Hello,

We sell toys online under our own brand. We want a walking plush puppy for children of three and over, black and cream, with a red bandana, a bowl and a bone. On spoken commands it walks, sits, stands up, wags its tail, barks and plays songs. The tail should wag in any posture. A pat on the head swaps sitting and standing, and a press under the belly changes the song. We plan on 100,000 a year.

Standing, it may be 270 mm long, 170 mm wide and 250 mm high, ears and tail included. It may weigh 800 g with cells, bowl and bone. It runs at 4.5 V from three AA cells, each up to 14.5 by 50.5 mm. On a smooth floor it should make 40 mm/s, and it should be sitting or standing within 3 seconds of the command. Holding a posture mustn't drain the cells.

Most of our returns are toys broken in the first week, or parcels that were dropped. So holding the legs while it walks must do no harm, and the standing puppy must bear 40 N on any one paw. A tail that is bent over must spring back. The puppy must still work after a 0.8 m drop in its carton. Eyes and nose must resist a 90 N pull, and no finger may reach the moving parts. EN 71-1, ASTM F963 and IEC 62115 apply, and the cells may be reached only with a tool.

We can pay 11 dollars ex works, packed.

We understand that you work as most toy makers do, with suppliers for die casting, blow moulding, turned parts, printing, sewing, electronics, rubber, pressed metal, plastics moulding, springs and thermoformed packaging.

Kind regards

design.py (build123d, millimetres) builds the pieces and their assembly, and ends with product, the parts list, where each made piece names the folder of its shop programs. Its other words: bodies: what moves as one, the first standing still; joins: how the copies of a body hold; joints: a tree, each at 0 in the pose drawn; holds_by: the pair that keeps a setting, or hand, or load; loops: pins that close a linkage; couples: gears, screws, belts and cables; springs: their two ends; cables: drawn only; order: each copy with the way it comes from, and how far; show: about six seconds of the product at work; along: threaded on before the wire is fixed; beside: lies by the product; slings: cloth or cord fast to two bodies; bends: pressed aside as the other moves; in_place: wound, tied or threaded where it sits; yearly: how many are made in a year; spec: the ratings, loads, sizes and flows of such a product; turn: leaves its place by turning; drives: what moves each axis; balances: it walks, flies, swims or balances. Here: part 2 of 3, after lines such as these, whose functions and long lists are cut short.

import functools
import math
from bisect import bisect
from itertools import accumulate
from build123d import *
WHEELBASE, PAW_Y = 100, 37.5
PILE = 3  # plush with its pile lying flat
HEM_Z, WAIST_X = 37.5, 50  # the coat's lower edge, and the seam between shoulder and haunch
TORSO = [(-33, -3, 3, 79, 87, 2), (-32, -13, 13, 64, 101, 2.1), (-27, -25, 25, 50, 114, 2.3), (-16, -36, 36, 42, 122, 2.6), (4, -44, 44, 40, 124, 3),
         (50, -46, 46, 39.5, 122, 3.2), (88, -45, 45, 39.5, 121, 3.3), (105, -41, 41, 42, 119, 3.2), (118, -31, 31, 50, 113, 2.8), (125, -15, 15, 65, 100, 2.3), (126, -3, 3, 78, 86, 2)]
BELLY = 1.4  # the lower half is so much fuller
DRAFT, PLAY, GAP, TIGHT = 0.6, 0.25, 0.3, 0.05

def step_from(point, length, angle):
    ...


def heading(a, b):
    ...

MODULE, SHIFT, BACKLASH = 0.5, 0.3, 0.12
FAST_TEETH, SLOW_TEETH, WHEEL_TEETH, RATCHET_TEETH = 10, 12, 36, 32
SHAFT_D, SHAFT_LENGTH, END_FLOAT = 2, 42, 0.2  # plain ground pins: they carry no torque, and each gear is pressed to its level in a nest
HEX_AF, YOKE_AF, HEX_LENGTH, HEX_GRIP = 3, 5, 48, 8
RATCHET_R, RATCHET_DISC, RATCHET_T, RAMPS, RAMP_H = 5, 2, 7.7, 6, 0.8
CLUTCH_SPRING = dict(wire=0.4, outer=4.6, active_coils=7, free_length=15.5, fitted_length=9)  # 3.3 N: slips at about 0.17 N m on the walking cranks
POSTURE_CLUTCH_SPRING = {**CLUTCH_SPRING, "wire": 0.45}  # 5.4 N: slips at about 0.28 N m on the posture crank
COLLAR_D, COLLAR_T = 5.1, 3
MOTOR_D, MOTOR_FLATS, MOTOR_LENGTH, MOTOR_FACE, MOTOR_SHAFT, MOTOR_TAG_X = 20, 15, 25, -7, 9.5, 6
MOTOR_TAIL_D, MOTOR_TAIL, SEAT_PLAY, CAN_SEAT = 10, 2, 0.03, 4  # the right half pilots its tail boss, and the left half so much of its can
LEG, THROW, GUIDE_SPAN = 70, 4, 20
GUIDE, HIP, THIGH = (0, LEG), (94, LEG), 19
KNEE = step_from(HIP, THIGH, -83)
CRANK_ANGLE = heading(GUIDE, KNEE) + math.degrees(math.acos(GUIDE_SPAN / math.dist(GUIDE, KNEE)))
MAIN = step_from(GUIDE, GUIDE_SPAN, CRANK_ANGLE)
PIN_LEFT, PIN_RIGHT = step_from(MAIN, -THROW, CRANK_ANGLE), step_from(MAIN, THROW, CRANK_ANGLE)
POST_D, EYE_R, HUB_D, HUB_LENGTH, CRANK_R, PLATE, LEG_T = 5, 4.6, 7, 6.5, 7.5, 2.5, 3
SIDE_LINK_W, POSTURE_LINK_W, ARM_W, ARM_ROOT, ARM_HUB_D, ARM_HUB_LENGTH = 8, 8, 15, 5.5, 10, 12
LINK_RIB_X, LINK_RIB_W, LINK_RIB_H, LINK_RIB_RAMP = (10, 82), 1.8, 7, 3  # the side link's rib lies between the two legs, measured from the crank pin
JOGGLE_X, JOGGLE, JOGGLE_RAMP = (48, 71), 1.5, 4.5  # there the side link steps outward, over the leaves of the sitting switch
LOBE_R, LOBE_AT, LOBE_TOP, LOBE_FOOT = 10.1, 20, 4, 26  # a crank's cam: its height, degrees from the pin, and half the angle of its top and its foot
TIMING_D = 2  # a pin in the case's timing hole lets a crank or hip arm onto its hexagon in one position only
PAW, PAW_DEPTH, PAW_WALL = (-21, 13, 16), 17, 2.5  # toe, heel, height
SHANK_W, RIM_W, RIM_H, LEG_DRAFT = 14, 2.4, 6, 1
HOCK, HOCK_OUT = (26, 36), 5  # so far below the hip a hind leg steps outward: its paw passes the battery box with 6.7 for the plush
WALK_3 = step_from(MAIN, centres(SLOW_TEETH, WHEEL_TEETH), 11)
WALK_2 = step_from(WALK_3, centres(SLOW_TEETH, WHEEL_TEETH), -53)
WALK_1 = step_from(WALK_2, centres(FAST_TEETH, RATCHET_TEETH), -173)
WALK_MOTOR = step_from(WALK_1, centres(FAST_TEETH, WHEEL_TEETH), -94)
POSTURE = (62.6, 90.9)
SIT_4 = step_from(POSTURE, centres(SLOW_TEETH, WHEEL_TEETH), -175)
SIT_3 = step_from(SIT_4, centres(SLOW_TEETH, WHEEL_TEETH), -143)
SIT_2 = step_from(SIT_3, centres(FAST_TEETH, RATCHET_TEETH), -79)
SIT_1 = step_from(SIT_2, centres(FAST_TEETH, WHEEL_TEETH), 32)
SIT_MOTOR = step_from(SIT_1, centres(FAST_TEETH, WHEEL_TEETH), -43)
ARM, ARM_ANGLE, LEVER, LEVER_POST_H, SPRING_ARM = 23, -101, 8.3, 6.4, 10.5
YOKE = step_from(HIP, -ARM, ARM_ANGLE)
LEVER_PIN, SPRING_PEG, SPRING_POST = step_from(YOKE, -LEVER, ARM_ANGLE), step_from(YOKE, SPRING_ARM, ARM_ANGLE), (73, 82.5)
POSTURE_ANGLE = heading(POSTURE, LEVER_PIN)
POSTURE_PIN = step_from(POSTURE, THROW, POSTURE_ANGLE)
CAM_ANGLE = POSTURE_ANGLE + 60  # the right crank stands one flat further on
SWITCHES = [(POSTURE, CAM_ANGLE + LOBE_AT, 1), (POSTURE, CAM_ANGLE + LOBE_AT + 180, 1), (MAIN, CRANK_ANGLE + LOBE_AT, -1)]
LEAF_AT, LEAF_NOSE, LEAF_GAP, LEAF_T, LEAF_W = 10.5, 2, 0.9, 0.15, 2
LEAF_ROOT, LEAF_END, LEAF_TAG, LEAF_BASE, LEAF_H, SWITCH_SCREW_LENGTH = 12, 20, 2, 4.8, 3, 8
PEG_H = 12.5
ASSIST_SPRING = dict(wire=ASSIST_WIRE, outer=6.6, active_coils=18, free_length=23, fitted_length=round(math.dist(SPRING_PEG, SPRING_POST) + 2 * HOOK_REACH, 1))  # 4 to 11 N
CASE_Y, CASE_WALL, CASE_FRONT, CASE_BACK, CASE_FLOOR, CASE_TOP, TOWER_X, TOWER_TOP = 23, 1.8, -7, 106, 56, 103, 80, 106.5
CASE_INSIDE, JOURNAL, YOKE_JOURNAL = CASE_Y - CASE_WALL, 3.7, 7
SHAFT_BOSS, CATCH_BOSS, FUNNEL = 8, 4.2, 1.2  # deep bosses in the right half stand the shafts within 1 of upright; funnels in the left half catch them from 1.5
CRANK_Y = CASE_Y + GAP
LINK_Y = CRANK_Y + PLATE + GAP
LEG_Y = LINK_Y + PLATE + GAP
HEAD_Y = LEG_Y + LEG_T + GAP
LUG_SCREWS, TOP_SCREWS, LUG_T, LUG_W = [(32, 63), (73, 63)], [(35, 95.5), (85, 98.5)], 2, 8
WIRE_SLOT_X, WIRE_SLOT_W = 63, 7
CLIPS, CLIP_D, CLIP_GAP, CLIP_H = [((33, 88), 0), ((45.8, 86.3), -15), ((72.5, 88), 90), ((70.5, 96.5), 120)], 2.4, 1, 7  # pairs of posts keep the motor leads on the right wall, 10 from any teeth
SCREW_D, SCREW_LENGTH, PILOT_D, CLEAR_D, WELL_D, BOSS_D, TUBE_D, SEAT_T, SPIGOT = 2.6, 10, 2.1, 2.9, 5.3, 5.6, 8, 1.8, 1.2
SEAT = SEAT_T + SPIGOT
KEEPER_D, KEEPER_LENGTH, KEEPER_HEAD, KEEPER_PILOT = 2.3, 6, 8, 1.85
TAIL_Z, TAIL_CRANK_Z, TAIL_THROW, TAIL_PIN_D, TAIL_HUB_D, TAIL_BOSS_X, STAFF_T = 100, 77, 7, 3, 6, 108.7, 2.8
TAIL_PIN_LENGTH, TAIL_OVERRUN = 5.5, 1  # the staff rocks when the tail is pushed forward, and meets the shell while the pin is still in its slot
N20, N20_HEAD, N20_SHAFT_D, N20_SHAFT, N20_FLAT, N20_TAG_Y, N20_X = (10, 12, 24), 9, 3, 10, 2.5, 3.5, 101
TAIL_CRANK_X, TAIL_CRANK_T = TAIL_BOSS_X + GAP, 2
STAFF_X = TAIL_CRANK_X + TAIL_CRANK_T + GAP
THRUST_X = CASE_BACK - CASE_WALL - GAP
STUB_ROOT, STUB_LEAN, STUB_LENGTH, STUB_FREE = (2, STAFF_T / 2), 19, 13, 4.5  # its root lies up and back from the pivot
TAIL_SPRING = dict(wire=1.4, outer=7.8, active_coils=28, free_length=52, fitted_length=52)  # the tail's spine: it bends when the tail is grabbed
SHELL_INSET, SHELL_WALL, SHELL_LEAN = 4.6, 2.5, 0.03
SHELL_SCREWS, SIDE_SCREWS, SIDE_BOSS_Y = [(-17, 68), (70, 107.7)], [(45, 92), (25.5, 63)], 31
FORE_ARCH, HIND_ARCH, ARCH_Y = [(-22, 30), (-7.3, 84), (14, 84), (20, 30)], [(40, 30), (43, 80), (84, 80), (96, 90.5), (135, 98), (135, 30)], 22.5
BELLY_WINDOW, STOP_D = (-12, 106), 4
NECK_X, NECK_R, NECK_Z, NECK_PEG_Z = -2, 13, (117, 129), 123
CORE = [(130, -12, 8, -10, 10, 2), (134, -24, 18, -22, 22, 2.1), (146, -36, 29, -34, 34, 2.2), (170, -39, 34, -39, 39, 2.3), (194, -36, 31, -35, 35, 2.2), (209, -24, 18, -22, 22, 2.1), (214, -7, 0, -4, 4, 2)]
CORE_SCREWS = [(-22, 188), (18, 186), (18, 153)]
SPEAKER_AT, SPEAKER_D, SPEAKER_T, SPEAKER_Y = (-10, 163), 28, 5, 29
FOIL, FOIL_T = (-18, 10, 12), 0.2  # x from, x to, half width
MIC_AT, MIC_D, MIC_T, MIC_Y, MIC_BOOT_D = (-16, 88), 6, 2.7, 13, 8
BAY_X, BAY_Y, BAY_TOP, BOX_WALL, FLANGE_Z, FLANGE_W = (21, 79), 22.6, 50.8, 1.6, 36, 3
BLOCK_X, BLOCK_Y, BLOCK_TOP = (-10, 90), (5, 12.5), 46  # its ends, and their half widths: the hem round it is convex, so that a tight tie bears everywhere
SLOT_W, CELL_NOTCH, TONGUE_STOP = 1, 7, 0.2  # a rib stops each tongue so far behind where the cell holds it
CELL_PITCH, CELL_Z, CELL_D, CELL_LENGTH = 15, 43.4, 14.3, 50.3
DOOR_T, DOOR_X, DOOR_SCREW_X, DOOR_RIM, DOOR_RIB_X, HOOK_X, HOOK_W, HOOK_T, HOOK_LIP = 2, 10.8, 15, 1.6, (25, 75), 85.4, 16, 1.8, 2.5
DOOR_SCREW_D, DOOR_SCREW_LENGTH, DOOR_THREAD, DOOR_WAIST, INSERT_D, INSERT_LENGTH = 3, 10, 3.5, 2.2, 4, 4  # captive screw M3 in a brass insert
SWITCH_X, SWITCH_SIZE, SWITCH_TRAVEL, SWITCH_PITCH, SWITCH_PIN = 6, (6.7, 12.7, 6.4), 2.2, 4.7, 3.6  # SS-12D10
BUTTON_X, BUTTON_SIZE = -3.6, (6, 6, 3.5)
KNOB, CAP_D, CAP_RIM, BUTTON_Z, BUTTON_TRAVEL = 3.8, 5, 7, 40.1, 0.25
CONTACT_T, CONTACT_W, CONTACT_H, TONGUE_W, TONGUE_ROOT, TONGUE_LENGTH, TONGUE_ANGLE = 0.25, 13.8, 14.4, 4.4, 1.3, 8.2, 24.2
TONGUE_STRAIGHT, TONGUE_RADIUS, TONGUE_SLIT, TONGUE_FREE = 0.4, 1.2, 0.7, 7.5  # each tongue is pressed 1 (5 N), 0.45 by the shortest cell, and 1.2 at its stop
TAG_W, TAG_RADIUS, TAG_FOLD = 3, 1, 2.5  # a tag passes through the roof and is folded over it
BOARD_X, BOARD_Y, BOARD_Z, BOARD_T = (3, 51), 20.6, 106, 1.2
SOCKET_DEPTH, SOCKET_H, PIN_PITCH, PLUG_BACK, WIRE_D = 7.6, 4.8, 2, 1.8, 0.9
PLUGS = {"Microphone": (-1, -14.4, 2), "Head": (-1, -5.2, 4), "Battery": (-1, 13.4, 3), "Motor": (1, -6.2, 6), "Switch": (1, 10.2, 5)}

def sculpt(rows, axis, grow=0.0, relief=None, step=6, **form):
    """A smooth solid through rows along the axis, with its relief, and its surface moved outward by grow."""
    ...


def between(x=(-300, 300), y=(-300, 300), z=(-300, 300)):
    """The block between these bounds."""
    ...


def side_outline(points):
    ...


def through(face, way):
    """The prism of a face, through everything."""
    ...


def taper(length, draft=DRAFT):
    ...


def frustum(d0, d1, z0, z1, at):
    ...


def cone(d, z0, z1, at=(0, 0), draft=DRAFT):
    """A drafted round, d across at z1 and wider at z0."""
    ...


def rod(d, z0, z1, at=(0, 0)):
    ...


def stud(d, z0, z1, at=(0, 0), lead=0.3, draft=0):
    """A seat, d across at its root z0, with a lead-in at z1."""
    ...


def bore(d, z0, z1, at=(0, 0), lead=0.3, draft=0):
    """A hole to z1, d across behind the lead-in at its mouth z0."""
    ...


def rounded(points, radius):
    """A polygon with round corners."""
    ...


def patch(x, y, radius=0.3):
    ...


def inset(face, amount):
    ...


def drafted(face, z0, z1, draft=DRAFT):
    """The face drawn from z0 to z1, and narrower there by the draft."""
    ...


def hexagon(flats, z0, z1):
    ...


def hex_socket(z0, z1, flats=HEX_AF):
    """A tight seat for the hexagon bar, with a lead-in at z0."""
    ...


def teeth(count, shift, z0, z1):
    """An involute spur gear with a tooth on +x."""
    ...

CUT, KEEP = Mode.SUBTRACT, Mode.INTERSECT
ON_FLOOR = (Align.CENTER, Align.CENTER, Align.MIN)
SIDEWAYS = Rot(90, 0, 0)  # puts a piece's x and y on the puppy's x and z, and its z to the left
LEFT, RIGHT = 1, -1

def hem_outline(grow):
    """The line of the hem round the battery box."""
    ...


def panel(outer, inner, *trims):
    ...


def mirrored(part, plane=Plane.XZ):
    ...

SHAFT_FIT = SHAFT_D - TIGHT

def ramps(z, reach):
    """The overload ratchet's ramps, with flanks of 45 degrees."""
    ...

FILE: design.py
def make_ratchet_pinion():
    """It rides up the ramps, along its plain shaft and against its spring, when the legs are held."""
    with BuildPart() as pinion:
        add(rod(2 * RATCHET_R, 0, RATCHET_DISC))
        add(teeth(SLOW_TEETH, SHIFT, RATCHET_DISC, RATCHET_T))
        add([*ramps(0, RATCHET_R + 1), bore(SHAFT_D + 0.2, 0, RATCHET_T)], mode=CUT)
    return pinion.part


def make_spring_collar():
    with BuildPart() as collar:
        add(rod(COLLAR_D, 0, COLLAR_T))
        add(bore(SHAFT_FIT, 0, COLLAR_T), mode=CUT)
    return collar.part


def coil(spring):
    with BuildPart() as tube:
        add(rod(spring["outer"], 0, spring["fitted_length"]))
        add(rod(spring["outer"] - 2 * spring["wire"], 0, spring["fitted_length"]), mode=CUT)
    return tube.part


def make_clutch_spring():
    return coil(CLUTCH_SPRING)


def make_posture_clutch_spring():
    return coil(POSTURE_CLUTCH_SPRING)


def make_tail_spring():
    return coil(TAIL_SPRING)


def make_assist_spring():
    return coil(ASSIST_SPRING)


def hexagon_bar(flats):
    with BuildPart() as shaft:
        add(hexagon(flats, -HEX_LENGTH / 2, HEX_LENGTH / 2))
    return shaft.part


def make_hexagon_shaft():
    return hexagon_bar(HEX_AF)


def make_yoke_shaft():
    return hexagon_bar(YOKE_AF)


# ---------------------------------------------------------------- cranks, links and legs, with z outward
POST_TOP = HEAD_Y - CRANK_Y
EYE = POST_D + PLAY
PILOT_DEPTH = KEEPER_LENGTH + 0.7


def journal(d, length, flats):
    """The hub that turns in the gear case and grips a hexagon shaft."""
    floor = HEX_LENGTH / 2 - CRANK_Y
    add(stud(d, 0, -length, draft=DRAFT))
    add(hex_socket(-length, floor, flats), mode=CUT)
    if floor + length > HEX_GRIP:  # a deep seat is drafted toward its mouth
        with BuildSketch(Plane.XY.offset(floor - HEX_GRIP), mode=Mode.PRIVATE) as seat:
            RegularPolygon((flats - TIGHT) / 2, 6, major_radius=False)
        extrude(seat.sketch, HEX_GRIP - floor - length, taper=-DRAFT, mode=CUT)


def keeper_post(z0, z1, at):
    """A post for an eye, with the pilot hole of its washer-head screw."""
    add(stud(POST_D, z0, z1, at, draft=DRAFT))
    add(bore(KEEPER_PILOT, z1, z1 - math.copysign(PILOT_DEPTH, z1 - z0), at, 0.2), mode=CUT)


def make_crank():
    """On the right side its lobe works the leaf switches."""
    lobe = [step_from((0, 0), r, turn - LOBE_AT) for r, turn in ((CRANK_R - 0.2, -LOBE_FOOT), (LOBE_R, -LOBE_TOP), (LOBE_R, LOBE_TOP), (CRANK_R - 0.2, LOBE_FOOT))]
    with BuildPart() as crank:
        with BuildSketch():
            Circle(CRANK_R)
            Polygon((0, 0), *lobe, align=None)
            with Locations((-CRANK_R, 0)):
                Circle((TIMING_D + PLAY) / 2, mode=CUT)
        extrude(amount=PLATE)
        journal(HUB_D, HUB_LENGTH, HEX_AF)
        keeper_post(PLATE, POST_TOP, (THROW, 0))
    return crank.part


def arm_pockets():
    return [*(drafted(patch((8, ARM + 1), (y - 1.1, y + 1.1), 1), 0, PLATE + 0.6) for y in (-3.6, 3.6)), cone(3, 0, PLATE + 0.8, (SPRING_ARM, 0))]


def make_hip_arm():
    """Two of these and a hexagon shaft are the yoke that carries the hind legs."""
    shoulder = LEG_Y - GAP - CRANK_Y
    with BuildPart() as arm:
        with BuildSketch():
            with Locations(((ARM + ARM_ROOT) / 2, 0)):
                SlotCenterToCenter(ARM - ARM_ROOT, ARM_W)
        extrude(amount=shoulder)
        with BuildSketch():
            Circle(ARM_HUB_D / 2 + 1)
            with Locations((-LEVER / 2, 0)):
                SlotCenterToCenter(LEVER, 2 * EYE_R)
        extrude(amount=PLATE)
        journal(ARM_HUB_D, ARM_HUB_LENGTH, YOKE_AF)
        keeper_post(shoulder, POST_TOP, (ARM, 0))
        add(cone(3, 0, 1.2, (ARM, 0)), mode=CUT)
        keeper_post(shoulder, PEG_H, (SPRING_ARM, 0))
        keeper_post(PLATE, LEVER_POST_H, (-LEVER, 0))
        add([*arm_pockets(), rod(TIMING_D + PLAY, 0, shoulder, (ARM + ARM_W / 2, 0))], mode=CUT)
    return arm.part


def link_outline(length, width):
    with BuildSketch(mode=Mode.PRIVATE) as outline:
        with Locations((length / 2, 0)):
            Rectangle(length, width)
        Circle(EYE_R)
        with Locations((length, 0)):
            Circle(EYE_R)
    return outline.sketch


def make_side_link():
    """A rib keeps it from bowing when it pushes the hind leg, and a joggle keeps it off the sitting switch."""
    length = math.dist(PIN_LEFT, KNEE)
    (step_out, step_in), (rib_from, rib_to), rib_top = JOGGLE_X, LINK_RIB_X, PLATE + LINK_RIB_H
    inner_face = [(-2 * EYE_R, 0), (step_out - JOGGLE_RAMP, 0), (step_out, JOGGLE), (step_in, JOGGLE), (step_in + JOGGLE_RAMP, 0), (length + 2 * EYE_R, 0)]
    with BuildPart() as link:
        with BuildSketch(Plane.XZ):
            Polygon((rib_from, PLATE), (rib_to, PLATE), (rib_to - LINK_RIB_RAMP, rib_top), (rib_from + LINK_RIB_RAMP, rib_top), align=None)
        extrude(amount=LINK_RIB_W, both=True)
        with BuildSketch(Plane.YZ):
            with Locations((0, PLATE)):
                Trapezoid(LINK_RIB_W, LINK_RIB_H, 90 - DRAFT, align=(Align.CENTER, Align.MIN))
        extrude(amount=length, mode=KEEP)
        with BuildSketch(Plane.XZ):
            Polygon(*inner_face, *((x, z + PLATE) for x, z in reversed(inner_face)), align=None)
        extrude(amount=SIDE_LINK_W, both=True)
        extrude(link_outline(length, SIDE_LINK_W), rib_top, mode=KEEP)
        add(bore(EYE, 0, PLATE), mode=CUT)
        keeper_post(PLATE, HEAD_Y - LINK_Y, (length, 0))
    return link.part


def make_posture_link():
    """A rib keeps it from buckling when a child leans on the standing puppy; a keeper screw holds each eye."""
    length = math.dist(POSTURE_PIN, LEVER_PIN)
    with BuildPart() as link:
        extrude(link_outline(length, POSTURE_LINK_W), PLATE)
        add(drafted(patch((EYE_R - 1.2, length - EYE_R - 0.4), (-1.1, 1.1), 0.8), PLATE, 2 * PLATE))
        for x, top in ((0, POST_TOP), (length, LEVER_POST_H)):
            add(cone(2 * EYE_R - 0.6, PLATE, top - PLATE - 2 * GAP, (x, 0)))
            add(bore(EYE, 0, top - PLATE - 2 * GAP, (x, 0)), mode=CUT)
    return link.part


def paw_outline(x, floor):
    toe, heel, high = PAW
    with BuildSketch(mode=Mode.PRIVATE) as outline:
        Polygon((x + toe, floor), (x + heel, floor), (x + heel, floor + high + 3), (x + toe + 9, floor + high - 1), (x + toe, floor + high - 7), align=None)
        corners = sorted(outline.vertices(), key=lambda v: (round(v.Y, 3), v.X))
        fillet(corners[1], 10)
        fillet([v for v in outline.vertices() if any((v.center() - c.center()).length < 0.01 for c in (corners[0], *corners[2:]))], 4.5)
    return outline.face()


def shank_outline(x, floor, joints, width):
    """From the leg's joints down to the paw, which it meets at x."""
    spine = [*joints, (x, floor + PAW[2] - 2)]
    with BuildSketch(mode=Mode.PRIVATE) as outline:
        for a, b in zip(spine, spine[1:]):
            with Locations(Pos((a[0] + b[0]) / 2, (a[1] + b[1]) / 2) * Rot(0, 0, heading(a, b))):
                SlotCenterToCenter(math.dist(a, b), width)
    return outline.face()


def beyond_hock(z, out=HOCK_OUT):
    """All that lies further out than z at the hip, and than z + out at the paw."""
    section = [(-120, z + out), (-HOCK[1], z + out), (-HOCK[0], z), (50, z), (50, 60), (-120, 60)]
    return through(Face(Wire.make_polygon([(0, y, h) for y, h in section])), (1, 0, 0))


def leg_blade(x, floor, joints, out=0):
    """A channel from the leg's joints down to a hollow paw, which lies so far out."""
    shank, paw, rim_top = shank_outline(x, floor, joints, SHANK_W), paw_outline(x, floor), LEG_T + RIM_H + out
    beyond = lambda z: beyond_hock(z, out) if out else between(z=(z, 60))
    extrude([shank, paw], LEG_T + out, dir=(0, 0, 1))
    add(beyond(LEG_T), mode=CUT)
    add(drafted(shank, LEG_T, rim_top, LEG_DRAFT))
    add([drafted(shank_outline(x, floor, joints, SHANK_W - 2 * RIM_W), rim_top, LEG_T, LEG_DRAFT) & beyond(LEG_T), beyond(LEG_T + RIM_H)], mode=CUT)
    add(drafted(paw, LEG_T + out, LEG_T + PAW_DEPTH, LEG_DRAFT))
    add(drafted(inset(paw, PAW_WALL), LEG_T + PAW_DEPTH, LEG_T + out, LEG_DRAFT), mode=CUT)
    add(beyond(0), mode=KEEP)


FORE_PAW = (-MAIN[0], PILE - PIN_LEFT[1])  # from the crank pin
HIND_PAW = (WHEELBASE - HIP[0], PILE - HIP[1])  # from the hip


@functools.cache
def make_left_foreleg():
    """Its eye rides on the crank pin and its slot on the guide post."""
    slot = lambda length: step_from((0, 0), -length, CRANK_ANGLE)
    with BuildPart() as leg:
        leg_blade(*FORE_PAW, [(0, 0), slot(GUIDE_SPAN + THROW + 1)])
        with BuildSketch(Plane.YZ):  # the rims fall away under the shell
            Polygon((-15, LEG_T + RIM_H), (-5, LEG_T + 1.5), (10, LEG_T + 1.5), (10, 12), (-15, 12), align=None)
        extrude(amount=20, both=True, mode=CUT)
        add(bore(EYE, 0, LEG_T), mode=CUT)
        with BuildSketch():
            with Locations(Pos(*slot(GUIDE_SPAN)) * Rot(0, 0, CRANK_ANGLE)):
                SlotCenterToCenter(2 * THROW + 0.6, EYE)
        extrude(amount=LEG_T, mode=CUT)
    return leg.part


def make_right_foreleg():
    return mirrored(make_left_foreleg(), Plane.XY)


@functools.cache
def make_left_hind_leg():
    knee = (KNEE[0] - HIP[0], KNEE[1] - HIP[1])
    with BuildPart() as leg:
        leg_blade(*HIND_PAW, [(0, 0)], HOCK_OUT)
        add([bore(EYE, 0, LEG_T), bore(EYE, 0, LEG_T, knee)], mode=CUT)
    return leg.part


def make_right_hind_leg():
    return mirrored(make_left_hind_leg(), Plane.XY)


# ---------------------------------------------------------------- tail drive, with z to the rear and x up
def flatted(d, z0, z1):
    """The gear motor's shaft, d across, with its flat toward +x."""
    return rod(d, z0, z1) & between(x=(-d, N20_FLAT - N20_SHAFT_D + d / 2))


def make_tail_crank():
    """It is pressed on until the shaft's end lies flush with its face."""
    hub_end, top = N20_X + 3 - TAIL_CRANK_X, TAIL_CRANK_T
    with BuildPart() as crank:
        with BuildSketch():
            with Locations((TAIL_THROW / 2 - 1, 0)):
                SlotCenterToCenter(TAIL_THROW - 2, 9)
        extrude(amount=top)
        add([stud(TAIL_HUB_D, 0, hub_end), stud(TAIL_PIN_D, top, top + TAIL_PIN_LENGTH, (TAIL_THROW, 0), draft=DRAFT)])
        add([flatted(N20_SHAFT_D - TIGHT, hub_end, top), frustum(N20_SHAFT_D + 0.6, N20_SHAFT_D - 1.2, hub_end, hub_end + 0.9, (0, 0))], mode=CUT)
    return crank.part


STUB_PLACE = Pos(STUB_ROOT[0], 0, STUB_ROOT[1]) * Rot(0, 90 - STUB_LEAN, 0)


def staff_stub():
    """The round-ended stub, along z, that the tail spring is twisted onto."""
    radius = (TAIL_SPRING["outer"] + 2 * TIGHT) / 2 - TAIL_SPRING["wire"]
    with BuildPart(mode=Mode.PRIVATE) as stub:
        with BuildSketch(Plane.XZ):
            with Locations((0, STUB_LENGTH / 2)):
                SlotCenterToCenter(STUB_LENGTH, 2 * radius, rotation=90)
            split(bisect_by=Plane.YZ)
        revolve(axis=Axis.Z)
    return stub.part


def make_tail_staff():
    span, shoulder = TAIL_Z - TAIL_CRANK_Z, THRUST_X - STAFF_X
    with BuildPart() as staff:
        with BuildSketch():
            with Locations((-(span + TAIL_THROW) / 2, 0)):
                SlotCenterToCenter(span + TAIL_THROW, 8.4)
            with Locations((-span, 0)):
                SlotCenterToCenter(2 * (TAIL_THROW + TAIL_OVERRUN), TAIL_PIN_D + PLAY, mode=CUT)
        extrude(amount=STAFF_T)
        add(STUB_PLACE * staff_stub())
        keeper_post(0, shoulder, (0, 0))
    return staff.part


# ---------------------------------------------------------------- gear case, in two halves
SHAFTS = [WALK_1, WALK_2, WALK_3, SIT_1, SIT_2, SIT_3, SIT_4]
MOTORS = [(WALK_MOTOR, heading(WALK_MOTOR, WALK_1)), (SIT_MOTOR, heading(SIT_MOTOR, SIT_1))]
JOURNALS = [(MAIN, HUB_D, JOURNAL), (POSTURE, HUB_D, JOURNAL), (YOKE, ARM_HUB_D, YOKE_JOURNAL)]
TAIL_BEARINGS = [(TAIL_CRANK_Z, TAIL_HUB_D), (TAIL_Z, POST_D)]
RAIL_X, RAIL_Y = (BOARD_X[0], BOARD_X[1] + 1.8), BOARD_Y - 1.6


def case_outline():
    return rounded([(CASE_FRONT, CASE_FLOOR), (CASE_BACK, CASE_FLOOR), (CASE_BACK, TOWER_TOP), (TOWER_X, TOWER_TOP), (TOWER_X - 7, CASE_TOP), (CASE_FRONT, CASE_TOP)], 3)


def leaf_spot(switch, along, across=0.0):
    """A place on a leaf switch, so far along from its nose and so far across, away from its cam."""
    crank, way, hand = switch
    return step_from(step_from(crank, LEAF_AT + across, way), along, way + 90 * hand)


LEAF_SCREWS = [leaf_spot(switch, (LEAF_ROOT + LEAF_END) / 2) for switch in SWITCHES]


def timing_holes(side):
    turns = (CRANK_ANGLE + 180, POSTURE_ANGLE) if side == LEFT else (CRANK_ANGLE, CAM_ANGLE)
    return [*(step_from(at, -CRANK_R, turn) for at, turn in zip((MAIN, POSTURE), turns)), step_from(YOKE, ARM + ARM_W / 2, ARM_ANGLE)]


def can_outline(grow):
    with BuildSketch(mode=Mode.PRIVATE) as outline:
        Circle(MOTOR_D / 2 + grow)
        Rectangle(2 * MOTOR_D, MOTOR_FLATS + 2 * grow, mode=KEEP)
    return outline.face()


def cradle_outline(inside, outside):
    """Two jaws round the ends of a motor's can; its wheel lies toward +y."""
    with BuildSketch(mode=Mode.PRIVATE) as jaws:
        add(can_outline(outside))
        add(can_outline(inside), mode=CUT)
        add([patch((-5.2, 5.2), (-20, 0)), patch((-20, 20), (3.5, 20))], mode=CUT)
    return jaws.faces()


def motor_cradle(side):
    """The left jaws reach past the motor's face, bear on it and grip the can; the right ones guide it onto the ring that grips its tail."""
    face, inner = -MOTOR_FACE, side * CASE_INSIDE
    with BuildPart(mode=Mode.PRIVATE) as cradle:
        if side == LEFT:
            add([drafted(jaw, inner, face - CAN_SEAT) for jaw in cradle_outline(-1.2, 2)])
            extrude(can_outline(SEAT_PLAY).translate((0, 0, face)), CAN_SEAT, dir=(0, 0, -1), mode=CUT)
            loft([can_outline(SEAT_PLAY + lead).translate((0, 0, face - CAN_SEAT + 0.8 - lead)) for lead in (0, 0.8)], mode=CUT)
        else:
            add([drafted(jaw, inner, -4) for jaw in cradle_outline(0.05, 1.9)])
            add(rod(MOTOR_TAIL_D + 2.8, inner, face - MOTOR_LENGTH))
            add(bore(MOTOR_TAIL_D + 2 * SEAT_PLAY, face - MOTOR_LENGTH, inner, lead=0.4), mode=CUT)
    return cradle.solids()


def tail_motor_cradle(side):
    """Three ribs: the outer two grip the gear head, and the middle one stops the motor at both ends."""
    high, wide, long = N20
    inner, back, half = side * CASE_INSIDE, CASE_BACK - 1, high / 2 + SEAT_PLAY
    with BuildPart(mode=Mode.PRIVATE) as cradle:
        for way in (1, -1):
            add(drafted(patch((N20_X - N20_HEAD, back), sorted(TAIL_CRANK_Z + way * (half + reach) for reach in (-0.3, 1.9))), inner, side * 0.5))
        add(drafted(patch((N20_X - long - 2.5, N20_X - 1), (TAIL_CRANK_Z - 1, TAIL_CRANK_Z + 1)), inner, side * (N20_TAG_Y + 1)))
        add(drafted(patch((N20_X - 3, back), (TAIL_CRANK_Z - 1, TAIL_CRANK_Z + 1)), inner, side * (N20_TAG_Y + 0.2)))
        add(between((N20_X - long - 0.1, N20_X + SEAT_PLAY), (TAIL_CRANK_Z - half, TAIL_CRANK_Z + half), (0, side * (wide / 2 + SEAT_PLAY))), mode=CUT)
        add(through(Face(Wire.make_polygon([(0, TAIL_CRANK_Z + z, side * y) for z, y in ((-half - 1, 0), (half + 1, 0), (half - 1, 2), (1 - half, 2))])), (1, 0, 0)), mode=CUT)
    return cradle.solids()


def switch_cheeks(switch):
    """Two ribs that take the base of a leaf switch between them."""
    spans = [(way * (LEAF_BASE / 2 + SEAT_PLAY), way * (LEAF_BASE / 2 + 1.3)) for way in (1, -1)]
    outlines = [[leaf_spot(switch, *corner) for corner in ((LEAF_ROOT, near), (LEAF_END, near), (LEAF_END, far), (LEAF_ROOT, far))] for near, far in spans]
    return [Solid.extrude(rounded(outline, 0.3).translate((0, 0, 1.1 - CASE_Y)), (0, 0, -2.6)) for outline in outlines]


def screw_pillars(side, places, wall, far, clasp=0.0):
    """What to add and what to cut for screws that run from the left half into the right; clasp: a lug lies between the halves."""
    adds, cuts = [], []
    for at in places:
        if side == LEFT:
            adds.append(cone(TUBE_D, wall, clasp, at))
            cuts += [cone(WELL_D, far, SEAT, at), rod(CLEAR_D, 0, SEAT, at), *([] if clasp else [rod(BOSS_D + 0.2, 0, SPIGOT, at)])]
        else:
            end = -clasp if clasp else SPIGOT
            adds.append(cone(BOSS_D, -wall, end, at))
            cuts += [bore(PILOT_D, end, SEAT - SCREW_LENGTH - 1, at, draft=DRAFT), cone(CLEAR_D, -far, SEAT - SCREW_LENGTH - 2.5, at)]
    return adds, cuts


def lug_notches(side):
    return [between((x - LUG_W / 2 - 0.2, x + LUG_W / 2 + 0.2), (CASE_FLOOR - 1, CASE_FLOOR + CASE_WALL + 0.5), (0, side * (LUG_T / 2 + 0.2))) for x, _ in LUG_SCREWS]


def guide_hollow(side):
    return cone(4.4, side * CASE_INSIDE, side * (CASE_Y + 1), GUIDE)


def wire_slot():
    return drafted(patch((WIRE_SLOT_X - WIRE_SLOT_W / 2, WIRE_SLOT_X + WIRE_SLOT_W / 2), (CASE_TOP - 3.5, CASE_TOP + 2)), 0, 0.1 - CASE_INSIDE)


def rearward_at(z):
    return Pos(0, z, 0) * Rot(0, 90, 0)


def case_half(side):
    outer, inner = side * CASE_Y, side * CASE_INSIDE
    with BuildPart() as half:
        add(drafted(case_outline(), 0, outer))
        add(drafted(inset(case_outline(), CASE_WALL), 0, inner), mode=CUT)
        boss, across, lead = (CATCH_BOSS, 6, FUNNEL) if side == LEFT else (SHAFT_BOSS, 4.8, 0.5)
        add([cone(across, inner, inner - side * boss, at) for at in SHAFTS])
        add([bore(SHAFT_D + 0.1 + 2 * taper(boss), inner - side * boss, side * (SHAFT_LENGTH + END_FLOAT) / 2, at, lead, DRAFT) for at in SHAFTS], mode=CUT)
        for at, d, depth in JOURNALS:
            add(cone(d + 3.6, inner, inner - side * depth, at))
            add(bore(d + PLAY, outer, inner - side * depth, at, draft=DRAFT), mode=CUT)
        add([rod(TIMING_D + 0.1, outer, inner, at) for at in timing_holes(side)], mode=CUT)
        for (x, z), wall in [*((at, CASE_FLOOR + 1) for at in LUG_SCREWS), (TOP_SCREWS[0], CASE_TOP - 1)]:  # webs tie the pillars to the wall
            add(drafted(patch((x - 1.1, x + 1.1), sorted((z, wall)), 0.8), inner, side * (LUG_T / 2 + 0.4)))
        for adds, cuts in (screw_pillars(side, TOP_SCREWS, CASE_INSIDE, CASE_Y), screw_pillars(side, LUG_SCREWS, CASE_INSIDE, CASE_Y, LUG_T / 2)):
            add(adds)
            add(cuts, mode=CUT)
        add(lug_notches(side), mode=CUT)
        # guide post of the foreleg, and bosses for the body shell
        add(cone(POST_D + 3, outer, side * (LEG_Y - GAP), GUIDE))
        keeper_post(side * (LEG_Y - GAP), side * HEAD_Y, GUIDE)
        add(guide_hollow(side), mode=CUT)
        add([cone(BOSS_D, outer, side * SIDE_BOSS_Y, at) for at in SIDE_SCREWS])
        add([bore(PILOT_D, side * SIDE_BOSS_Y, inner, at, draft=DRAFT) for at in SIDE_SCREWS], mode=CUT)
        # rail with a groove, into which the board slides from the front
        with BuildSketch(Plane.YZ.offset(RAIL_X[0])):
            Polygon(*[(z, side * y) for z, y in ((CASE_TOP - 1, 0), (CASE_TOP, 0), (CASE_TOP + 0.25, RAIL_Y), (BOARD_Z + BOARD_T + 1.6, RAIL_Y), (BOARD_Z + BOARD_T + 1.5, CASE_Y - 1), (CASE_TOP - 1, CASE_Y - 1))][::side], align=None)
        extrude(amount=RAIL_X[1] - RAIL_X[0], dir=(1, 0, 0))
        add(between((BOARD_X[0] - 0.1, BOARD_X[1] + 0.1), (BOARD_Z, BOARD_Z + BOARD_T + 0.1), (0, side * (BOARD_Y + 0.1))), mode=CUT)
        # split bearings of the tail crank and the tail staff
        for z, d in TAIL_BEARINGS:
            add(rearward_at(z) * stud(d + 3.6, CASE_BACK - 0.5, TAIL_BOSS_X, lead=0.6) & between(z=(0, outer)))
            add(rearward_at(z) * rod(d + PLAY, THRUST_X - 0.2, TAIL_BOSS_X), mode=CUT)
        clear_of_floor = drafted(inset(case_outline(), CASE_WALL + 1.5), outer, 0)
        add([(Pos(*at) * Rot(0, 0, toward - 90) * jaw) & clear_of_floor for jaw in motor_cradle(side) for at, toward in MOTORS])
        add(tail_motor_cradle(side))
        if side == LEFT:
            keeper_post(outer, CRANK_Y + PEG_H, SPRING_POST)
        else:
            screw_tip = CASE_Y + LEAF_H - SWITCH_SCREW_LENGTH
            add([*(cheek for switch in SWITCHES for cheek in switch_cheeks(switch)), *(cone(POST_D, inner, 1 - screw_tip, at) for at in LEAF_SCREWS)])
            add([bore(KEEPER_PILOT, outer, 1 - screw_tip, at, 0.2) for at in LEAF_SCREWS], mode=CUT)
            add([stud(CLIP_D, inner, inner + CLIP_H, step_from(at, way * (CLIP_D + CLIP_GAP) / 2, run + 90), 0.5, DRAFT) for at, run in CLIPS for way in (1, -1)])
            add(wire_slot(), mode=CUT)
    return half.part


def make_left_case():
    return case_half(LEFT)


def make_right_case():
    return case_half(RIGHT)


# ---------------------------------------------------------------- body shells and head core, cut from the skin
@functools.cache
def hull(grow=0.0):
    return sculpt(TORSO, "x", grow - SHELL_INSET, step=7, belly=BELLY, lean=SHELL_LEAN)


@functools.cache
def head_core(grow=0.0):
    return sculpt(CORE, "z", grow, step=7)


def laid_flat(solid):
    """A body of the puppy, in the frame of a half that is moulded along z."""
    return solid.rotate(Axis.X, -90)


def neck(radius, z0, z1):
    """An upright round on the neck's axis; its ends are coned for draft."""
    section = Face(Wire.make_polygon([(NECK_X, 0, z0 - 0.6), (NECK_X + radius, 0, z0), (NECK_X + radius, 0, z1), (NECK_X, 0, z1 + 0.6)]))
    return laid_flat(Solid.revolve(section, 360, Axis((NECK_X, 0, 0), (0, 0, 1))))


def shell_windows(side):
    """Openings for legs, battery box and screws, which the cavity forms."""
    arches = [drafted(rounded(arch, 4), 50, ARCH_Y) for arch in (FORE_ARCH, HIND_ARCH)]
    belly = drafted(patch(BELLY_WINDOW, (20, CASE_FLOOR), 4), 50, 0)
    wells = [cone(WELL_D, 50, SIDE_BOSS_Y + SEAT_T, at) for at in SIDE_SCREWS]
    return [window if side == LEFT else window.mirror(Plane.XY) for window in (*arches, belly, *wells)]


def tail_notch(side):
    return drafted(patch((STAFF_X - 2, 135), (TAIL_Z - 2, 130), 2), -side, side * 10)


def foil_slot(side):
    return between((-5, -2), (CORE[-1][0] - 5, CORE[-1][0] + 5), (0, side * 1.5))


def shell_half(side):
    half_room, middle = between(z=(0, side * 90)), laid_flat(hull(-SHELL_WALL / 2))
    pillars, holes = screw_pillars(side, SHELL_SCREWS, 45, 45)
    pillars += [cone(TUBE_D, side * 45, side * SIDE_BOSS_Y, at) for at in SIDE_SCREWS]
    pillars.append(cone(STOP_D, side * 45, side * LEG_Y, YOKE))  # keeps the hip arm on its shaft
    pillars.append(cone(STOP_D, side * 45, side * (RAIL_Y - 0.5), (BOARD_X[0] - STOP_D / 2 - GAP, BOARD_Z + BOARD_T / 2)))  # keeps the board in its grooves
    holes += [rod(CLEAR_D, side * SIDE_BOSS_Y, side * 45, at) for at in SIDE_SCREWS]
    if side == LEFT:
        pillars.append(cone(MIC_BOOT_D + 2.6, 45, MIC_Y, MIC_AT))
        holes += [bore(MIC_BOOT_D - 0.1, MIC_Y, MIC_Y + MIC_T + 1, MIC_AT), cone(MIC_D - 1, MIC_Y, 45, MIC_AT)]
    with BuildPart() as shell:
        add([laid_flat(hull()), neck(NECK_R + 0.2 + SHELL_WALL, NECK_Z[0] - 5, NECK_Z[1])])
        add([laid_flat(hull(-SHELL_WALL)), neck(NECK_R + 0.2, NECK_Z[0] - 8, NECK_Z[1] + 3)], mode=CUT)
        add(half_room, mode=KEEP)
        if side == LEFT:
            add(cone(KEEPER_HEAD + 3, 0, 45, LEVER_PIN) & laid_flat(hull(1 - SHELL_WALL)), mode=CUT)  # room for the lever's keeper screw
        add([pillar & middle for pillar in pillars])
        add(stud(POST_D, side * (NECK_R + 1), side * (NECK_R - 2.5), (NECK_X, NECK_PEG_Z)))
        for cut in [*shell_windows(side), *holes, tail_notch(side)]:
            add(cut, mode=CUT)
    return shell.part


def make_left_shell():
    return shell_half(LEFT)


def make_right_shell():
    return shell_half(RIGHT)


def core_half(side):
    middle = laid_flat(head_core(-SHELL_WALL / 2))
    pillars, holes = screw_pillars(side, CORE_SCREWS, 45, 45)
    holes += [rod(EYE, 0, side * 20, (NECK_X, NECK_PEG_Z)), foil_slot(side)]
    if side == LEFT:
        seat = cone(SPEAKER_D + 3, 45, SPEAKER_Y - 3, SPEAKER_AT, 2).cut(bore(SPEAKER_D + 0.2, SPEAKER_Y - 3, SPEAKER_Y, SPEAKER_AT), cone(SPEAKER_D - 2.8, SPEAKER_Y - 3, 46, SPEAKER_AT, 2))
        pillars.append(seat)
        holes += [rod(3, SPEAKER_Y, 45, at) for at in (SPEAKER_AT, *(step_from(SPEAKER_AT, 7, 60 * k) for k in range(6)))]
    with BuildPart() as core:
        add([laid_flat(head_core()), neck(NECK_R, NECK_Z[0], NECK_Z[1] + 8)])
        add([laid_flat(head_core(-SHELL_WALL)), neck(NECK_R - SHELL_WALL, NECK_Z[0] - 3, NECK_Z[1] + 11)], mode=CUT)
        add(between(z=(0, side * 90)), mode=KEEP)
        add([pillar & middle for pillar in pillars])
        add(holes, mode=CUT)
    return core.part


def make_left_core():
    return core_half(LEFT)


def make_right_core():
    return core_half(RIGHT)


# ---------------------------------------------------------------- battery box, door and contacts
CELL_X = sum(BAY_X) / 2
BOX_TOP, INSERT_TOP, CONTACT_X = BAY_TOP + BOX_WALL, FLANGE_Z - DOOR_T + DOOR_SCREW_LENGTH, taper(BAY_TOP - FLANGE_Z)
TAG_Y = CELL_PITCH + (CONTACT_W - TAG_W) / 2
ENDS = [Pos(BAY_X[0], 0, 0), Pos(BAY_X[1], 0, 0) * Rot(0, 0, 180)]  # each with its x into the bay


def bay_outline(grow):
    return patch((BAY_X[0] - grow, BAY_X[1] + grow), (-BAY_Y - grow, BAY_Y + grow), 0.4 + grow)


def lug_window(x):
    """The slot of a lug, open downward so that the core forms it."""
    top = LUG_SCREWS[0][1]
    slot = Solid.extrude(side_outline([(x - CLEAR_D / 2 - 0.2, BAY_TOP - 1), (x + CLEAR_D / 2 + 0.2, BAY_TOP - 1), (x + CLEAR_D / 2, top), (x - CLEAR_D / 2, top)]).translate((0, -LUG_T, 0)), (0, 2 * LUG_T, 0))
    return slot.fuse(SIDEWAYS * rod(CLEAR_D, -LUG_T, LUG_T, (x, top)))


def door_outline(grow):
    with BuildSketch(mode=Mode.PRIVATE) as outline:
        add(hem_outline(FLANGE_W - DOOR_RIM - PLAY + grow))
        add(patch((DOOR_X - grow, HOOK_X + 2 * grow), (-40, 40)), mode=KEEP)
    return outline.face()

def tongue_stop(y):
    """A rib on the end wall, behind the tip of a tongue."""
    z, x = tongue_tip()
    z, x = BAY_TOP - CONTACT_H + z, CONTACT_X + x - TONGUE_STOP
    profile = through(side_outline([(-1, z - x - 1), (x, z), (x + taper(BAY_TOP - z), BAY_TOP), (-1, BAY_TOP)]), (0, 1, 0))
    return drafted(patch((-1, x + 1), (y - 1.2, y + 1.2)), BAY_TOP, FLANGE_Z) & profile


def make_battery_box():
    switch_long, lug_top, door_z = SWITCH_SIZE[1] / 2 + 0.1, LUG_SCREWS[0][1] + LUG_W / 2, FLANGE_Z - DOOR_T
    with BuildPart() as box:
        extrude(hem_outline(FLANGE_W).translate((0, 0, door_z)), HEM_Z - door_z, dir=(0, 0, 1))
        # the door and the controls lie sunk behind a rim, where no fingernail gets under the door's edge
        extrude(door_outline(PLAY).translate((0, 0, door_z)), DOOR_T, dir=(0, 0, 1), mode=CUT)
        add(through(hem_outline(FLANGE_W - DOOR_RIM), (0, 0, 1)) & between(x=(-30, DOOR_X - PLAY - DOOR_RIM), z=(door_z, FLANGE_Z)), mode=CUT)
        add(drafted(hem_outline(0), HEM_Z, BLOCK_TOP))
        add(drafted(hem_outline(-BOX_WALL - 0.1), BLOCK_TOP, HEM_Z), mode=CUT)
        add(drafted(bay_outline(BOX_WALL), HEM_Z, BOX_TOP))
        add(drafted(bay_outline(0), FLANGE_Z, BAY_TOP), mode=CUT)
        for end in ENDS:  # a comb in front of each end wall makes the slots for the contacts
            for y0, y1 in ((-BAY_Y - 1, -CELL_PITCH - CELL_NOTCH / 2), (-CELL_PITCH + CELL_NOTCH / 2, -CELL_NOTCH / 2), (CELL_NOTCH / 2, CELL_PITCH - CELL_NOTCH / 2), (CELL_PITCH + CELL_NOTCH / 2, BAY_Y + 1)):
                add(end * drafted(patch((SLOT_W + 0.15, SLOT_W + 1.45), (y0, y1)), BAY_TOP, FLANGE_Z + 1))
            add(end * drafted(patch((-1, SLOT_W + 0.8), (-CELL_PITCH / 2 - 0.6, -CELL_PITCH / 2 + 0.6)), BAY_TOP, FLANGE_Z + 2))
            add([end * tongue_stop(k * CELL_PITCH) for k in (-1, 0, 1)])
            add([end * between((CONTACT_X, SLOT_W + 0.15), (y - TAG_W / 2 - 0.2, y + TAG_W / 2 + 0.2), (BAY_TOP, BOX_TOP)) for y in (-TAG_Y, CELL_PITCH / 2)], mode=CUT)
        add([between((CELL_X - 16, CELL_X + 16), (y - 0.5, y + 0.5), (BAY_TOP - 3, BAY_TOP)) for y in (-CELL_PITCH / 2, CELL_PITCH / 2)])
        # lugs that the gear case's screws pass through, and pads that bear on its floor
        for x, _ in LUG_SCREWS:
            add(drafted(patch((x - LUG_W / 2, x + LUG_W / 2), (-LUG_T / 2 - 0.08, LUG_T / 2 + 0.08)), BOX_TOP, lug_top))
            add(lug_window(x), mode=CUT)
        add([cone(2.4, BOX_TOP, CASE_FLOOR, (x, y)) for x in (BAY_X[0] + 7, BAY_X[1] - 7) for y in (-12, 12)])
        # the window for the door's hook
        add(between((HOOK_X - HOOK_T - HOOK_LIP - 0.4, HOOK_X + 0.1), (-HOOK_W / 2 - 0.2, HOOK_W / 2 + 0.2), (FLANGE_Z, HEM_Z)), mode=CUT)
        # the boss of the door's insert, and pockets of the slide switch and the belly button
        add(drafted(patch((SWITCH_X - 5.6, SWITCH_X + 5.6), (-switch_long - 2, switch_long + 2), 1), HEM_Z, HEM_Z + 3))
        add(cone(INSERT_D + 5, HEM_Z, INSERT_TOP, (DOOR_SCREW_X, 0)))
        add([bore(INSERT_D, INSERT_TOP, INSERT_TOP - INSERT_LENGTH, (DOOR_SCREW_X, 0)), bore(DOOR_SCREW_D + 0.4, FLANGE_Z, INSERT_TOP, (DOOR_SCREW_X, 0))], mode=CUT)
        add(between((SWITCH_X - SWITCH_SIZE[0] / 2 - 0.05, SWITCH_X + SWITCH_SIZE[0] / 2 + 0.05), (-switch_long, switch_long), (HEM_Z, BLOCK_TOP)), mode=CUT)
        add(between((SWITCH_X - KNOB / 2 - 0.3, SWITCH_X + KNOB / 2 + 0.3), (-(KNOB + SWITCH_TRAVEL) / 2 - 0.3, (KNOB + SWITCH_TRAVEL) / 2 + 0.3), (FLANGE_Z, HEM_Z)), mode=CUT)
        add(cone(CAP_RIM + 4, HEM_Z, BUTTON_Z + 2.5, (BUTTON_X, 0)))
        add([rod(CAP_D + PLAY, FLANGE_Z, HEM_Z, (BUTTON_X, 0)), cone(CAP_RIM + 0.4, BLOCK_TOP, HEM_Z, (BUTTON_X, 0))], mode=CUT)
        with Locations((BUTTON_X, 0, BUTTON_Z - GAP)):  # the switch is set down on its cap, and then glued
            Box(BUTTON_SIZE[0] + 0.1, BUTTON_SIZE[1] + 0.1, 3, align=ON_FLOOR, mode=CUT)
    return box.part


def make_battery_door(tapped=True):
    """Four ribs stiffen it between and beside the cells. Its hole is tapped, so that the waisted screw, once run through, stays in the door."""
    with BuildPart() as door:
        extrude(door_outline(0).translate((0, 0, FLANGE_Z)), DOOR_T, dir=(0, 0, -1))
        for side in (1, -1):
            for y, wide, high in ((CELL_PITCH / 2, 1.6, 4), (BAY_Y - 0.9, 1.2, 3.2)):
                add(drafted(patch(DOOR_RIB_X, (side * y - wide / 2, side * y + wide / 2)), FLANGE_Z, FLANGE_Z + high))
        add(between((HOOK_X - HOOK_T, HOOK_X), (-HOOK_W / 2, HOOK_W / 2), (FLANGE_Z, HEM_Z + HOOK_T)))
        add(between((HOOK_X, HOOK_X + HOOK_LIP), (-HOOK_W / 2, HOOK_W / 2), (HEM_Z + 0.1, HEM_Z + HOOK_T)))
        if tapped:
            add(rod(DOOR_SCREW_D, FLANGE_Z - DOOR_T, FLANGE_Z, (DOOR_SCREW_X, 0)), mode=CUT)
    return door.part


def make_button_cap():
    """It stands only 0.5 proud, so that a hard push lands on the box."""
    with BuildPart() as cap:
        add([rod(CAP_RIM, 0, 1), stud(CAP_D, 0, FLANGE_Z - HEM_Z - 0.5)])
    return cap.part


TONGUE_BEND = math.radians(TONGUE_ANGLE) * (TONGUE_RADIUS + 0.5 * CONTACT_T)
TONGUE_CENTRE = (TONGUE_ROOT + TONGUE_STRAIGHT, CONTACT_T + TONGUE_RADIUS)
TAG_BEND_AT = CONTACT_H + BOX_WALL + 0.05 - TAG_RADIUS
TAG_TOP = TAG_BEND_AT + math.pi / 2 * (TAG_RADIUS + CONTACT_T / 2) + TAG_FOLD  # before it is folded
BRIDGE, END = ((0, CELL_PITCH), CELL_PITCH / 2), ((0,), CELL_PITCH - TAG_Y)  # each contact's tongues, and its tag


def tongue_tip():
    """The back edge of a tongue's tip: up the plate, and out from it."""
    return step_from(step_from(TONGUE_CENTRE, TONGUE_RADIUS + CONTACT_T, TONGUE_ANGLE - 90), TONGUE_LENGTH, TONGUE_ANGLE)


def contact_outline(tongues, tag, top, tip=None):
    """The outline of a contact, with y up the bay's wall and its tag as high as top; with its tongues, lying flat as far as tip, it is the blank."""
    half, gap = CONTACT_W / 2, TONGUE_W / 2 + TONGUE_SLIT
    left, right = tongues[0] - half, tongues[-1] + half
    notches = [(tag, [(tag + way * TAG_W / 2, y) for way, y in ((1, CONTACT_H), (1, top), (-1, top), (-1, CONTACT_H))])]
    for x in tongues:
        tongue = [(x + way * TONGUE_W / 2, y) for way, y in ((1, TONGUE_ROOT), (1, tip), (-1, tip), (-1, TONGUE_ROOT))] if tip else []
        notches.append((x, [(x + gap, CONTACT_H), (x + gap, TONGUE_ROOT), *tongue, (x - gap, TONGUE_ROOT), (x - gap, CONTACT_H)]))
    edge = [corner for _, corners in sorted(notches, reverse=True) for corner in corners]
    return [(left, 0), (right, 0), (right, CONTACT_H), *(edge[:-1] if math.isclose(edge[-1][0], left) else [*edge, (left, CONTACT_H)])]


def bent_strip(x, width, root, centre, radius, angle, length):
    """A strip that runs up from root, and is bent out of the plate about centre."""
    under, over = (step_from(centre, r, angle - 90) for r in (radius + CONTACT_T, radius))
    with BuildSketch(Plane.YZ.offset(x - width / 2), mode=Mode.PRIVATE) as section:
        with BuildLine():
            Polyline((centre[0], CONTACT_T), (root, CONTACT_T), (root, 0), (centre[0], 0))
            for r in (radius + CONTACT_T, radius):
                CenterArc(centre, r, -90, angle)
            Polyline(under, step_from(under, length, angle), step_from(over, length, angle), over)
        make_face()
    extrude(section.sketch, width, dir=(1, 0, 0))


def contact(tongues, tag, folded):
    with BuildPart() as strip:
        with BuildSketch():
            Polygon(*contact_outline(tongues, tag, TAG_BEND_AT - 0.2 if folded else TAG_TOP), align=None)
        extrude(amount=CONTACT_T)
        for x in tongues:
            bent_strip(x, TONGUE_W, TONGUE_ROOT, TONGUE_CENTRE, TONGUE_RADIUS, TONGUE_ANGLE, TONGUE_LENGTH)
        if folded:
            bent_strip(tag, TAG_W, CONTACT_H, (TAG_BEND_AT, CONTACT_T + TAG_RADIUS), TAG_RADIUS, 90, TAG_FOLD)
    return strip.part


def make_bridge_contact(folded=True):
    return contact(*BRIDGE, folded)


def make_end_contact(folded=True):
    return contact(*END, folded)


BOARD_LENGTH = BOARD_X[1] - BOARD_X[0]


def make_board():
    with BuildPart() as board:
        Box(BOARD_LENGTH, 2 * BOARD_Y, BOARD_T, align=ON_FLOOR)
    return board.part


# ---------------------------------------------------------------- bought parts
def tapping_screw(d, length, head_d, head_h, washer=0.0):
    with BuildPart() as screw:
        with BuildSketch(Plane.XZ):
            rim = [(washer / 2, 0), (washer / 2, 0.6), (head_d / 2, 0.6)] if washer else [(head_d / 2, 0)]
            Polygon((0, -length), (0.1 * d, -length), (d / 2, 0.8 * d - length), (d / 2, 0), *rim, (head_d / 2, 0.58 * head_h), (head_d / 3, head_h), (0, head_h), align=None)
        revolve(axis=Axis.Z)
        with Locations((0, 0, head_h)):  # cross recess
            Box(0.55 * head_d, 0.6, 2, mode=CUT)
            Box(0.6, 0.55 * head_d, 2, mode=CUT)
    return screw.part


def make_screw():
    return tapping_screw(SCREW_D, SCREW_LENGTH, 4.9, 2.16)


def make_keeper_screw():
    return tapping_screw(KEEPER_D, KEEPER_LENGTH, 4.4, 2.1, KEEPER_HEAD)


def make_switch_screw():
    return tapping_screw(KEEPER_D, SWITCH_SCREW_LENGTH, 4.4, 1.91)


def make_door_screw():
    """Captive pan-head screw with a waisted shank, after DIN 7964."""
    head_d, head_h = 5.6, 2.4
    with BuildPart() as screw:
        add([rod(head_d, 0, head_h), rod(DOOR_WAIST, 0, -DOOR_SCREW_LENGTH), stud(DOOR_SCREW_D, DOOR_THREAD - DOOR_SCREW_LENGTH, -DOOR_SCREW_LENGTH)])
        fillet(screw.edges().sort_by(Axis.Z)[-1], 1.3)
        with Locations((0, 0, head_h)):  # cross recess
            Box(3, 0.7, 2.6, mode=CUT)
            Box(0.7, 3, 2.6, mode=CUT)
    return screw.part


def make_door_insert():
    with BuildPart() as insert:
        add(rod(INSERT_D, 0, -INSERT_LENGTH))
        add(rod(DOOR_SCREW_D, 0, -INSERT_LENGTH), mode=CUT)
    return insert.part


def make_gear_shaft():
    with BuildPart() as pin:
        add(rod(SHAFT_D, 0, SHAFT_LENGTH))
        chamfer(pin.edges().filter_by(GeomType.CIRCLE), 0.2)
    return pin.part


def make_motor():
    """Its face lies at z = 0 and its shaft points to +z."""
    with BuildPart() as can:
        extrude(can_outline(0), MOTOR_LENGTH, dir=(0, 0, -1))
        add([rod(6, 0, 1.6), rod(MOTOR_TAIL_D, -MOTOR_LENGTH, -MOTOR_LENGTH - MOTOR_TAIL)])
        add([between((x - 0.2, x + 0.2), (MOTOR_FLATS / 2 - 3, MOTOR_FLATS / 2 + 1.5), (3 - MOTOR_LENGTH, 1 - MOTOR_LENGTH)) for x in (-MOTOR_TAG_X, MOTOR_TAG_X)])  # solder tags
        add(rod(SHAFT_D + 0.06, 1.6, -MOTOR_LENGTH), mode=CUT)
    return can.part


def make_motor_shaft():
    with BuildPart() as shaft:
        add(stud(SHAFT_D, 0.1 - MOTOR_LENGTH, MOTOR_SHAFT, lead=0.2))
    return shaft.part


def make_tail_motor():
    """Its face lies at z = 0 and its shaft points to +z."""
    high, wide, long = N20
    with BuildPart() as motor:
        with BuildSketch():
            Circle(wide / 2)
            Rectangle(high, wide, mode=KEEP)
        extrude(amount=-long)
        Box(high, wide, N20_HEAD, align=(Align.CENTER, Align.CENTER, Align.MAX))
        add([rod(4, 0, 0.7), *(between((-0.75, 0.75), (y - 0.15, y + 0.15), (-long, -long - 1.5)) for y in (-N20_TAG_Y, N20_TAG_Y))])
        add(rod(N20_SHAFT_D + 0.06, 0.7, -N20_HEAD), mode=CUT)
    return motor.part


def make_tail_motor_shaft():
    with BuildPart() as shaft:
        add([rod(N20_SHAFT_D, 0.1 - N20_HEAD, 2), flatted(N20_SHAFT_D, 2, N20_SHAFT)])
    return shaft.part


def make_cell():
    with BuildPart() as cell:
        add(rod(CELL_D, 0, CELL_LENGTH - 1.2))
        chamfer(cell.edges().filter_by(GeomType.CIRCLE), 0.4)
        add(rod(5.1, CELL_LENGTH - 1.2, CELL_LENGTH))
    return cell.part


def make_leaf_switch():
    """Its base and tags, along x from its nose; the cam lies toward -y, and it is the same either way up."""
    with BuildPart() as switch:
        add(between((LEAF_ROOT, LEAF_END), (-LEAF_BASE / 2, LEAF_BASE / 2), (-LEAF_H / 2, LEAF_H / 2)))
        add([between((LEAF_END, LEAF_END + LEAF_TAG), (y - 0.15, y + 0.15), (-0.8, 0.8)) for y in (-1.2, 1.2)])
        add(rod(KEEPER_D + 0.2, -LEAF_H, LEAF_H, ((LEAF_ROOT + LEAF_END) / 2, 0)), mode=CUT)
    return switch.part


def make_switch_leaf():
    """The moving leaf, with the nose that rides over the lobe."""
    back = [(LEAF_ROOT, 0), (LEAF_NOSE, 0), (0, -LEAF_NOSE), (-LEAF_NOSE, 0), (-LEAF_NOSE - 1, 0)]
    with BuildPart() as leaf:
        with BuildSketch():
            Polygon(*((x, y - LEAF_GAP / 2) for x, y in back), *((x, y - LEAF_GAP / 2 - LEAF_T) for x, y in back[::-1]), align=None)
        extrude(amount=LEAF_W / 2, both=True)
    return leaf.part


def make_contact_leaf():
    """The second leaf gives way once it is met."""
    with BuildPart() as leaf:
        add(between((-LEAF_NOSE - 1, LEAF_ROOT), (LEAF_GAP / 2, LEAF_GAP / 2 + LEAF_T), (-LEAF_W / 2, LEAF_W / 2)))
    return leaf.part


def make_slide_switch():
    with BuildPart() as switch:
        Box(*SWITCH_SIZE, align=ON_FLOOR)
        Box(KNOB + 0.1, KNOB + SWITCH_TRAVEL, 2, align=ON_FLOOR, mode=CUT)
        with Locations(*((0, k * SWITCH_PITCH, SWITCH_SIZE[2]) for k in (-1, 0, 1))):
            Box(1.2, 0.6, SWITCH_PIN, align=ON_FLOOR)
    return switch.part


def make_switch_knob():
    with BuildPart() as knob:
        add(between((-KNOB / 2, KNOB / 2), (-KNOB / 2, KNOB / 2), (-5, 1.95)))
    return knob.part


def make_tactile_switch():
    with BuildPart() as switch:
        Box(*BUTTON_SIZE, align=ON_FLOOR)
        add(rod(3.6, 0, 1 + BUTTON_TRAVEL), mode=CUT)
        with Locations((0, -2, BUTTON_SIZE[2]), (0, 2, BUTTON_SIZE[2])):
            Box(0.3, 0.7, 2.5, align=ON_FLOOR)
    return switch.part


def make_tactile_plunger():
    with BuildPart() as plunger:
        add(rod(3.5, HEM_Z + 1 - BUTTON_Z, 1))
    return plunger.part


def make_speaker():
    with BuildPart() as speaker:
        add([rod(SPEAKER_D, 0, -2.5), rod(16, -2.5, -SPEAKER_T)])
        add(rod(SPEAKER_D - 3, 0, -0.8), mode=CUT)
    return speaker.part


def make_microphone():
    with BuildPart() as capsule:
        add(rod(MIC_D, 0, MIC_T))
    return capsule.part


def make_microphone_boot():
    with BuildPart() as boot:
        add(rod(MIC_BOOT_D, 0, MIC_T + 1))
        add([rod(MIC_D - 0.3, 0, MIC_T), rod(3, 0, MIC_T + 1)], mode=CUT)
    return boot.part


def make_touch_foil():
    return panel(head_core(FOIL_T), head_core(), between(FOIL[:2], (-FOIL[2], FOIL[2]), (200, 230)))


def socket(ways):
    """JST PH, side entry; its mouth, at x = 0, faces +x."""
    half = ways * PIN_PITCH / 2 + 0.4
    with BuildPart() as housing:
        Box(SOCKET_DEPTH, 2 * half + 1.1, SOCKET_H, align=(Align.MAX, Align.CENTER, Align.MIN))
        add([between((-5, 0), (-half, half), (0.5, 4)), between((-4, 0), (1.8 - half, half - 1.8), (4, 5))], mode=CUT)
    return housing.part


def plug(ways):
    """JST PHR, with its key."""
    half = ways * PIN_PITCH / 2 + 0.4
    with BuildPart() as housing:
        add([between((-5, 0), (-half - 0.02, half + 0.02), (0.5, 4)), between((-3.5, 0), (1.9 - half, half - 1.9), (4, 4.6)), between((0, PLUG_BACK), (-half - 0.5, half + 0.5), (0.3, 4.6))])
    return housing.part


def make_microphone_socket():
    return socket(PLUGS["Microphone"][2])


def make_microphone_plug():
    return plug(PLUGS["Microphone"][2])


def make_head_socket():
    return socket(PLUGS["Head"][2])


def make_head_plug():
    return plug(PLUGS["Head"][2])


def make_battery_socket():
    return socket(PLUGS["Battery"][2])


def make_battery_plug():
    return plug(PLUGS["Battery"][2])


def make_motor_socket():
    return socket(PLUGS["Motor"][2])


def make_motor_plug():
    return plug(PLUGS["Motor"][2])


def make_switch_socket():
    return socket(PLUGS["Switch"][2])


def make_switch_plug():
    return plug(PLUGS["Switch"][2])


# ---------------------------------------------------------------- places
def outside(side, at, out, turn=0):
    """On that side of the puppy, so far out, with z outward and x turned from the tail toward the top."""
    return Pos(at[0], -side * out, at[1]) * Rot(side * 90, 0, 0) * Rot(0, 0, side * turn)


def on_shaft(at, y, turn=0):
    """On a cross shaft, with z to the right."""
    return outside(RIGHT, at, y, turn)


def rearward(x, z, turn=0):
    """In the middle plane, with z to the rear and x up."""
    return Plane((x, 0, z), x_dir=(0, 0, 1), z_dir=(1, 0, 0)).location * Rot(0, 0, turn)


def bent_back(angle, y):
    """A switch's leaf, turned about its root away from the cam."""
    return Pos(LEAF_ROOT, y) * Rot(0, 0, -angle) * Pos(-LEAF_ROOT, -y)


def meshed(turn, at, count, other, other_count):
    """How a gear at other stands, to mesh with the gear at at."""
    line = heading(at, other)
    return line + 180 + 180 / other_count - (turn - line) * count / other_count
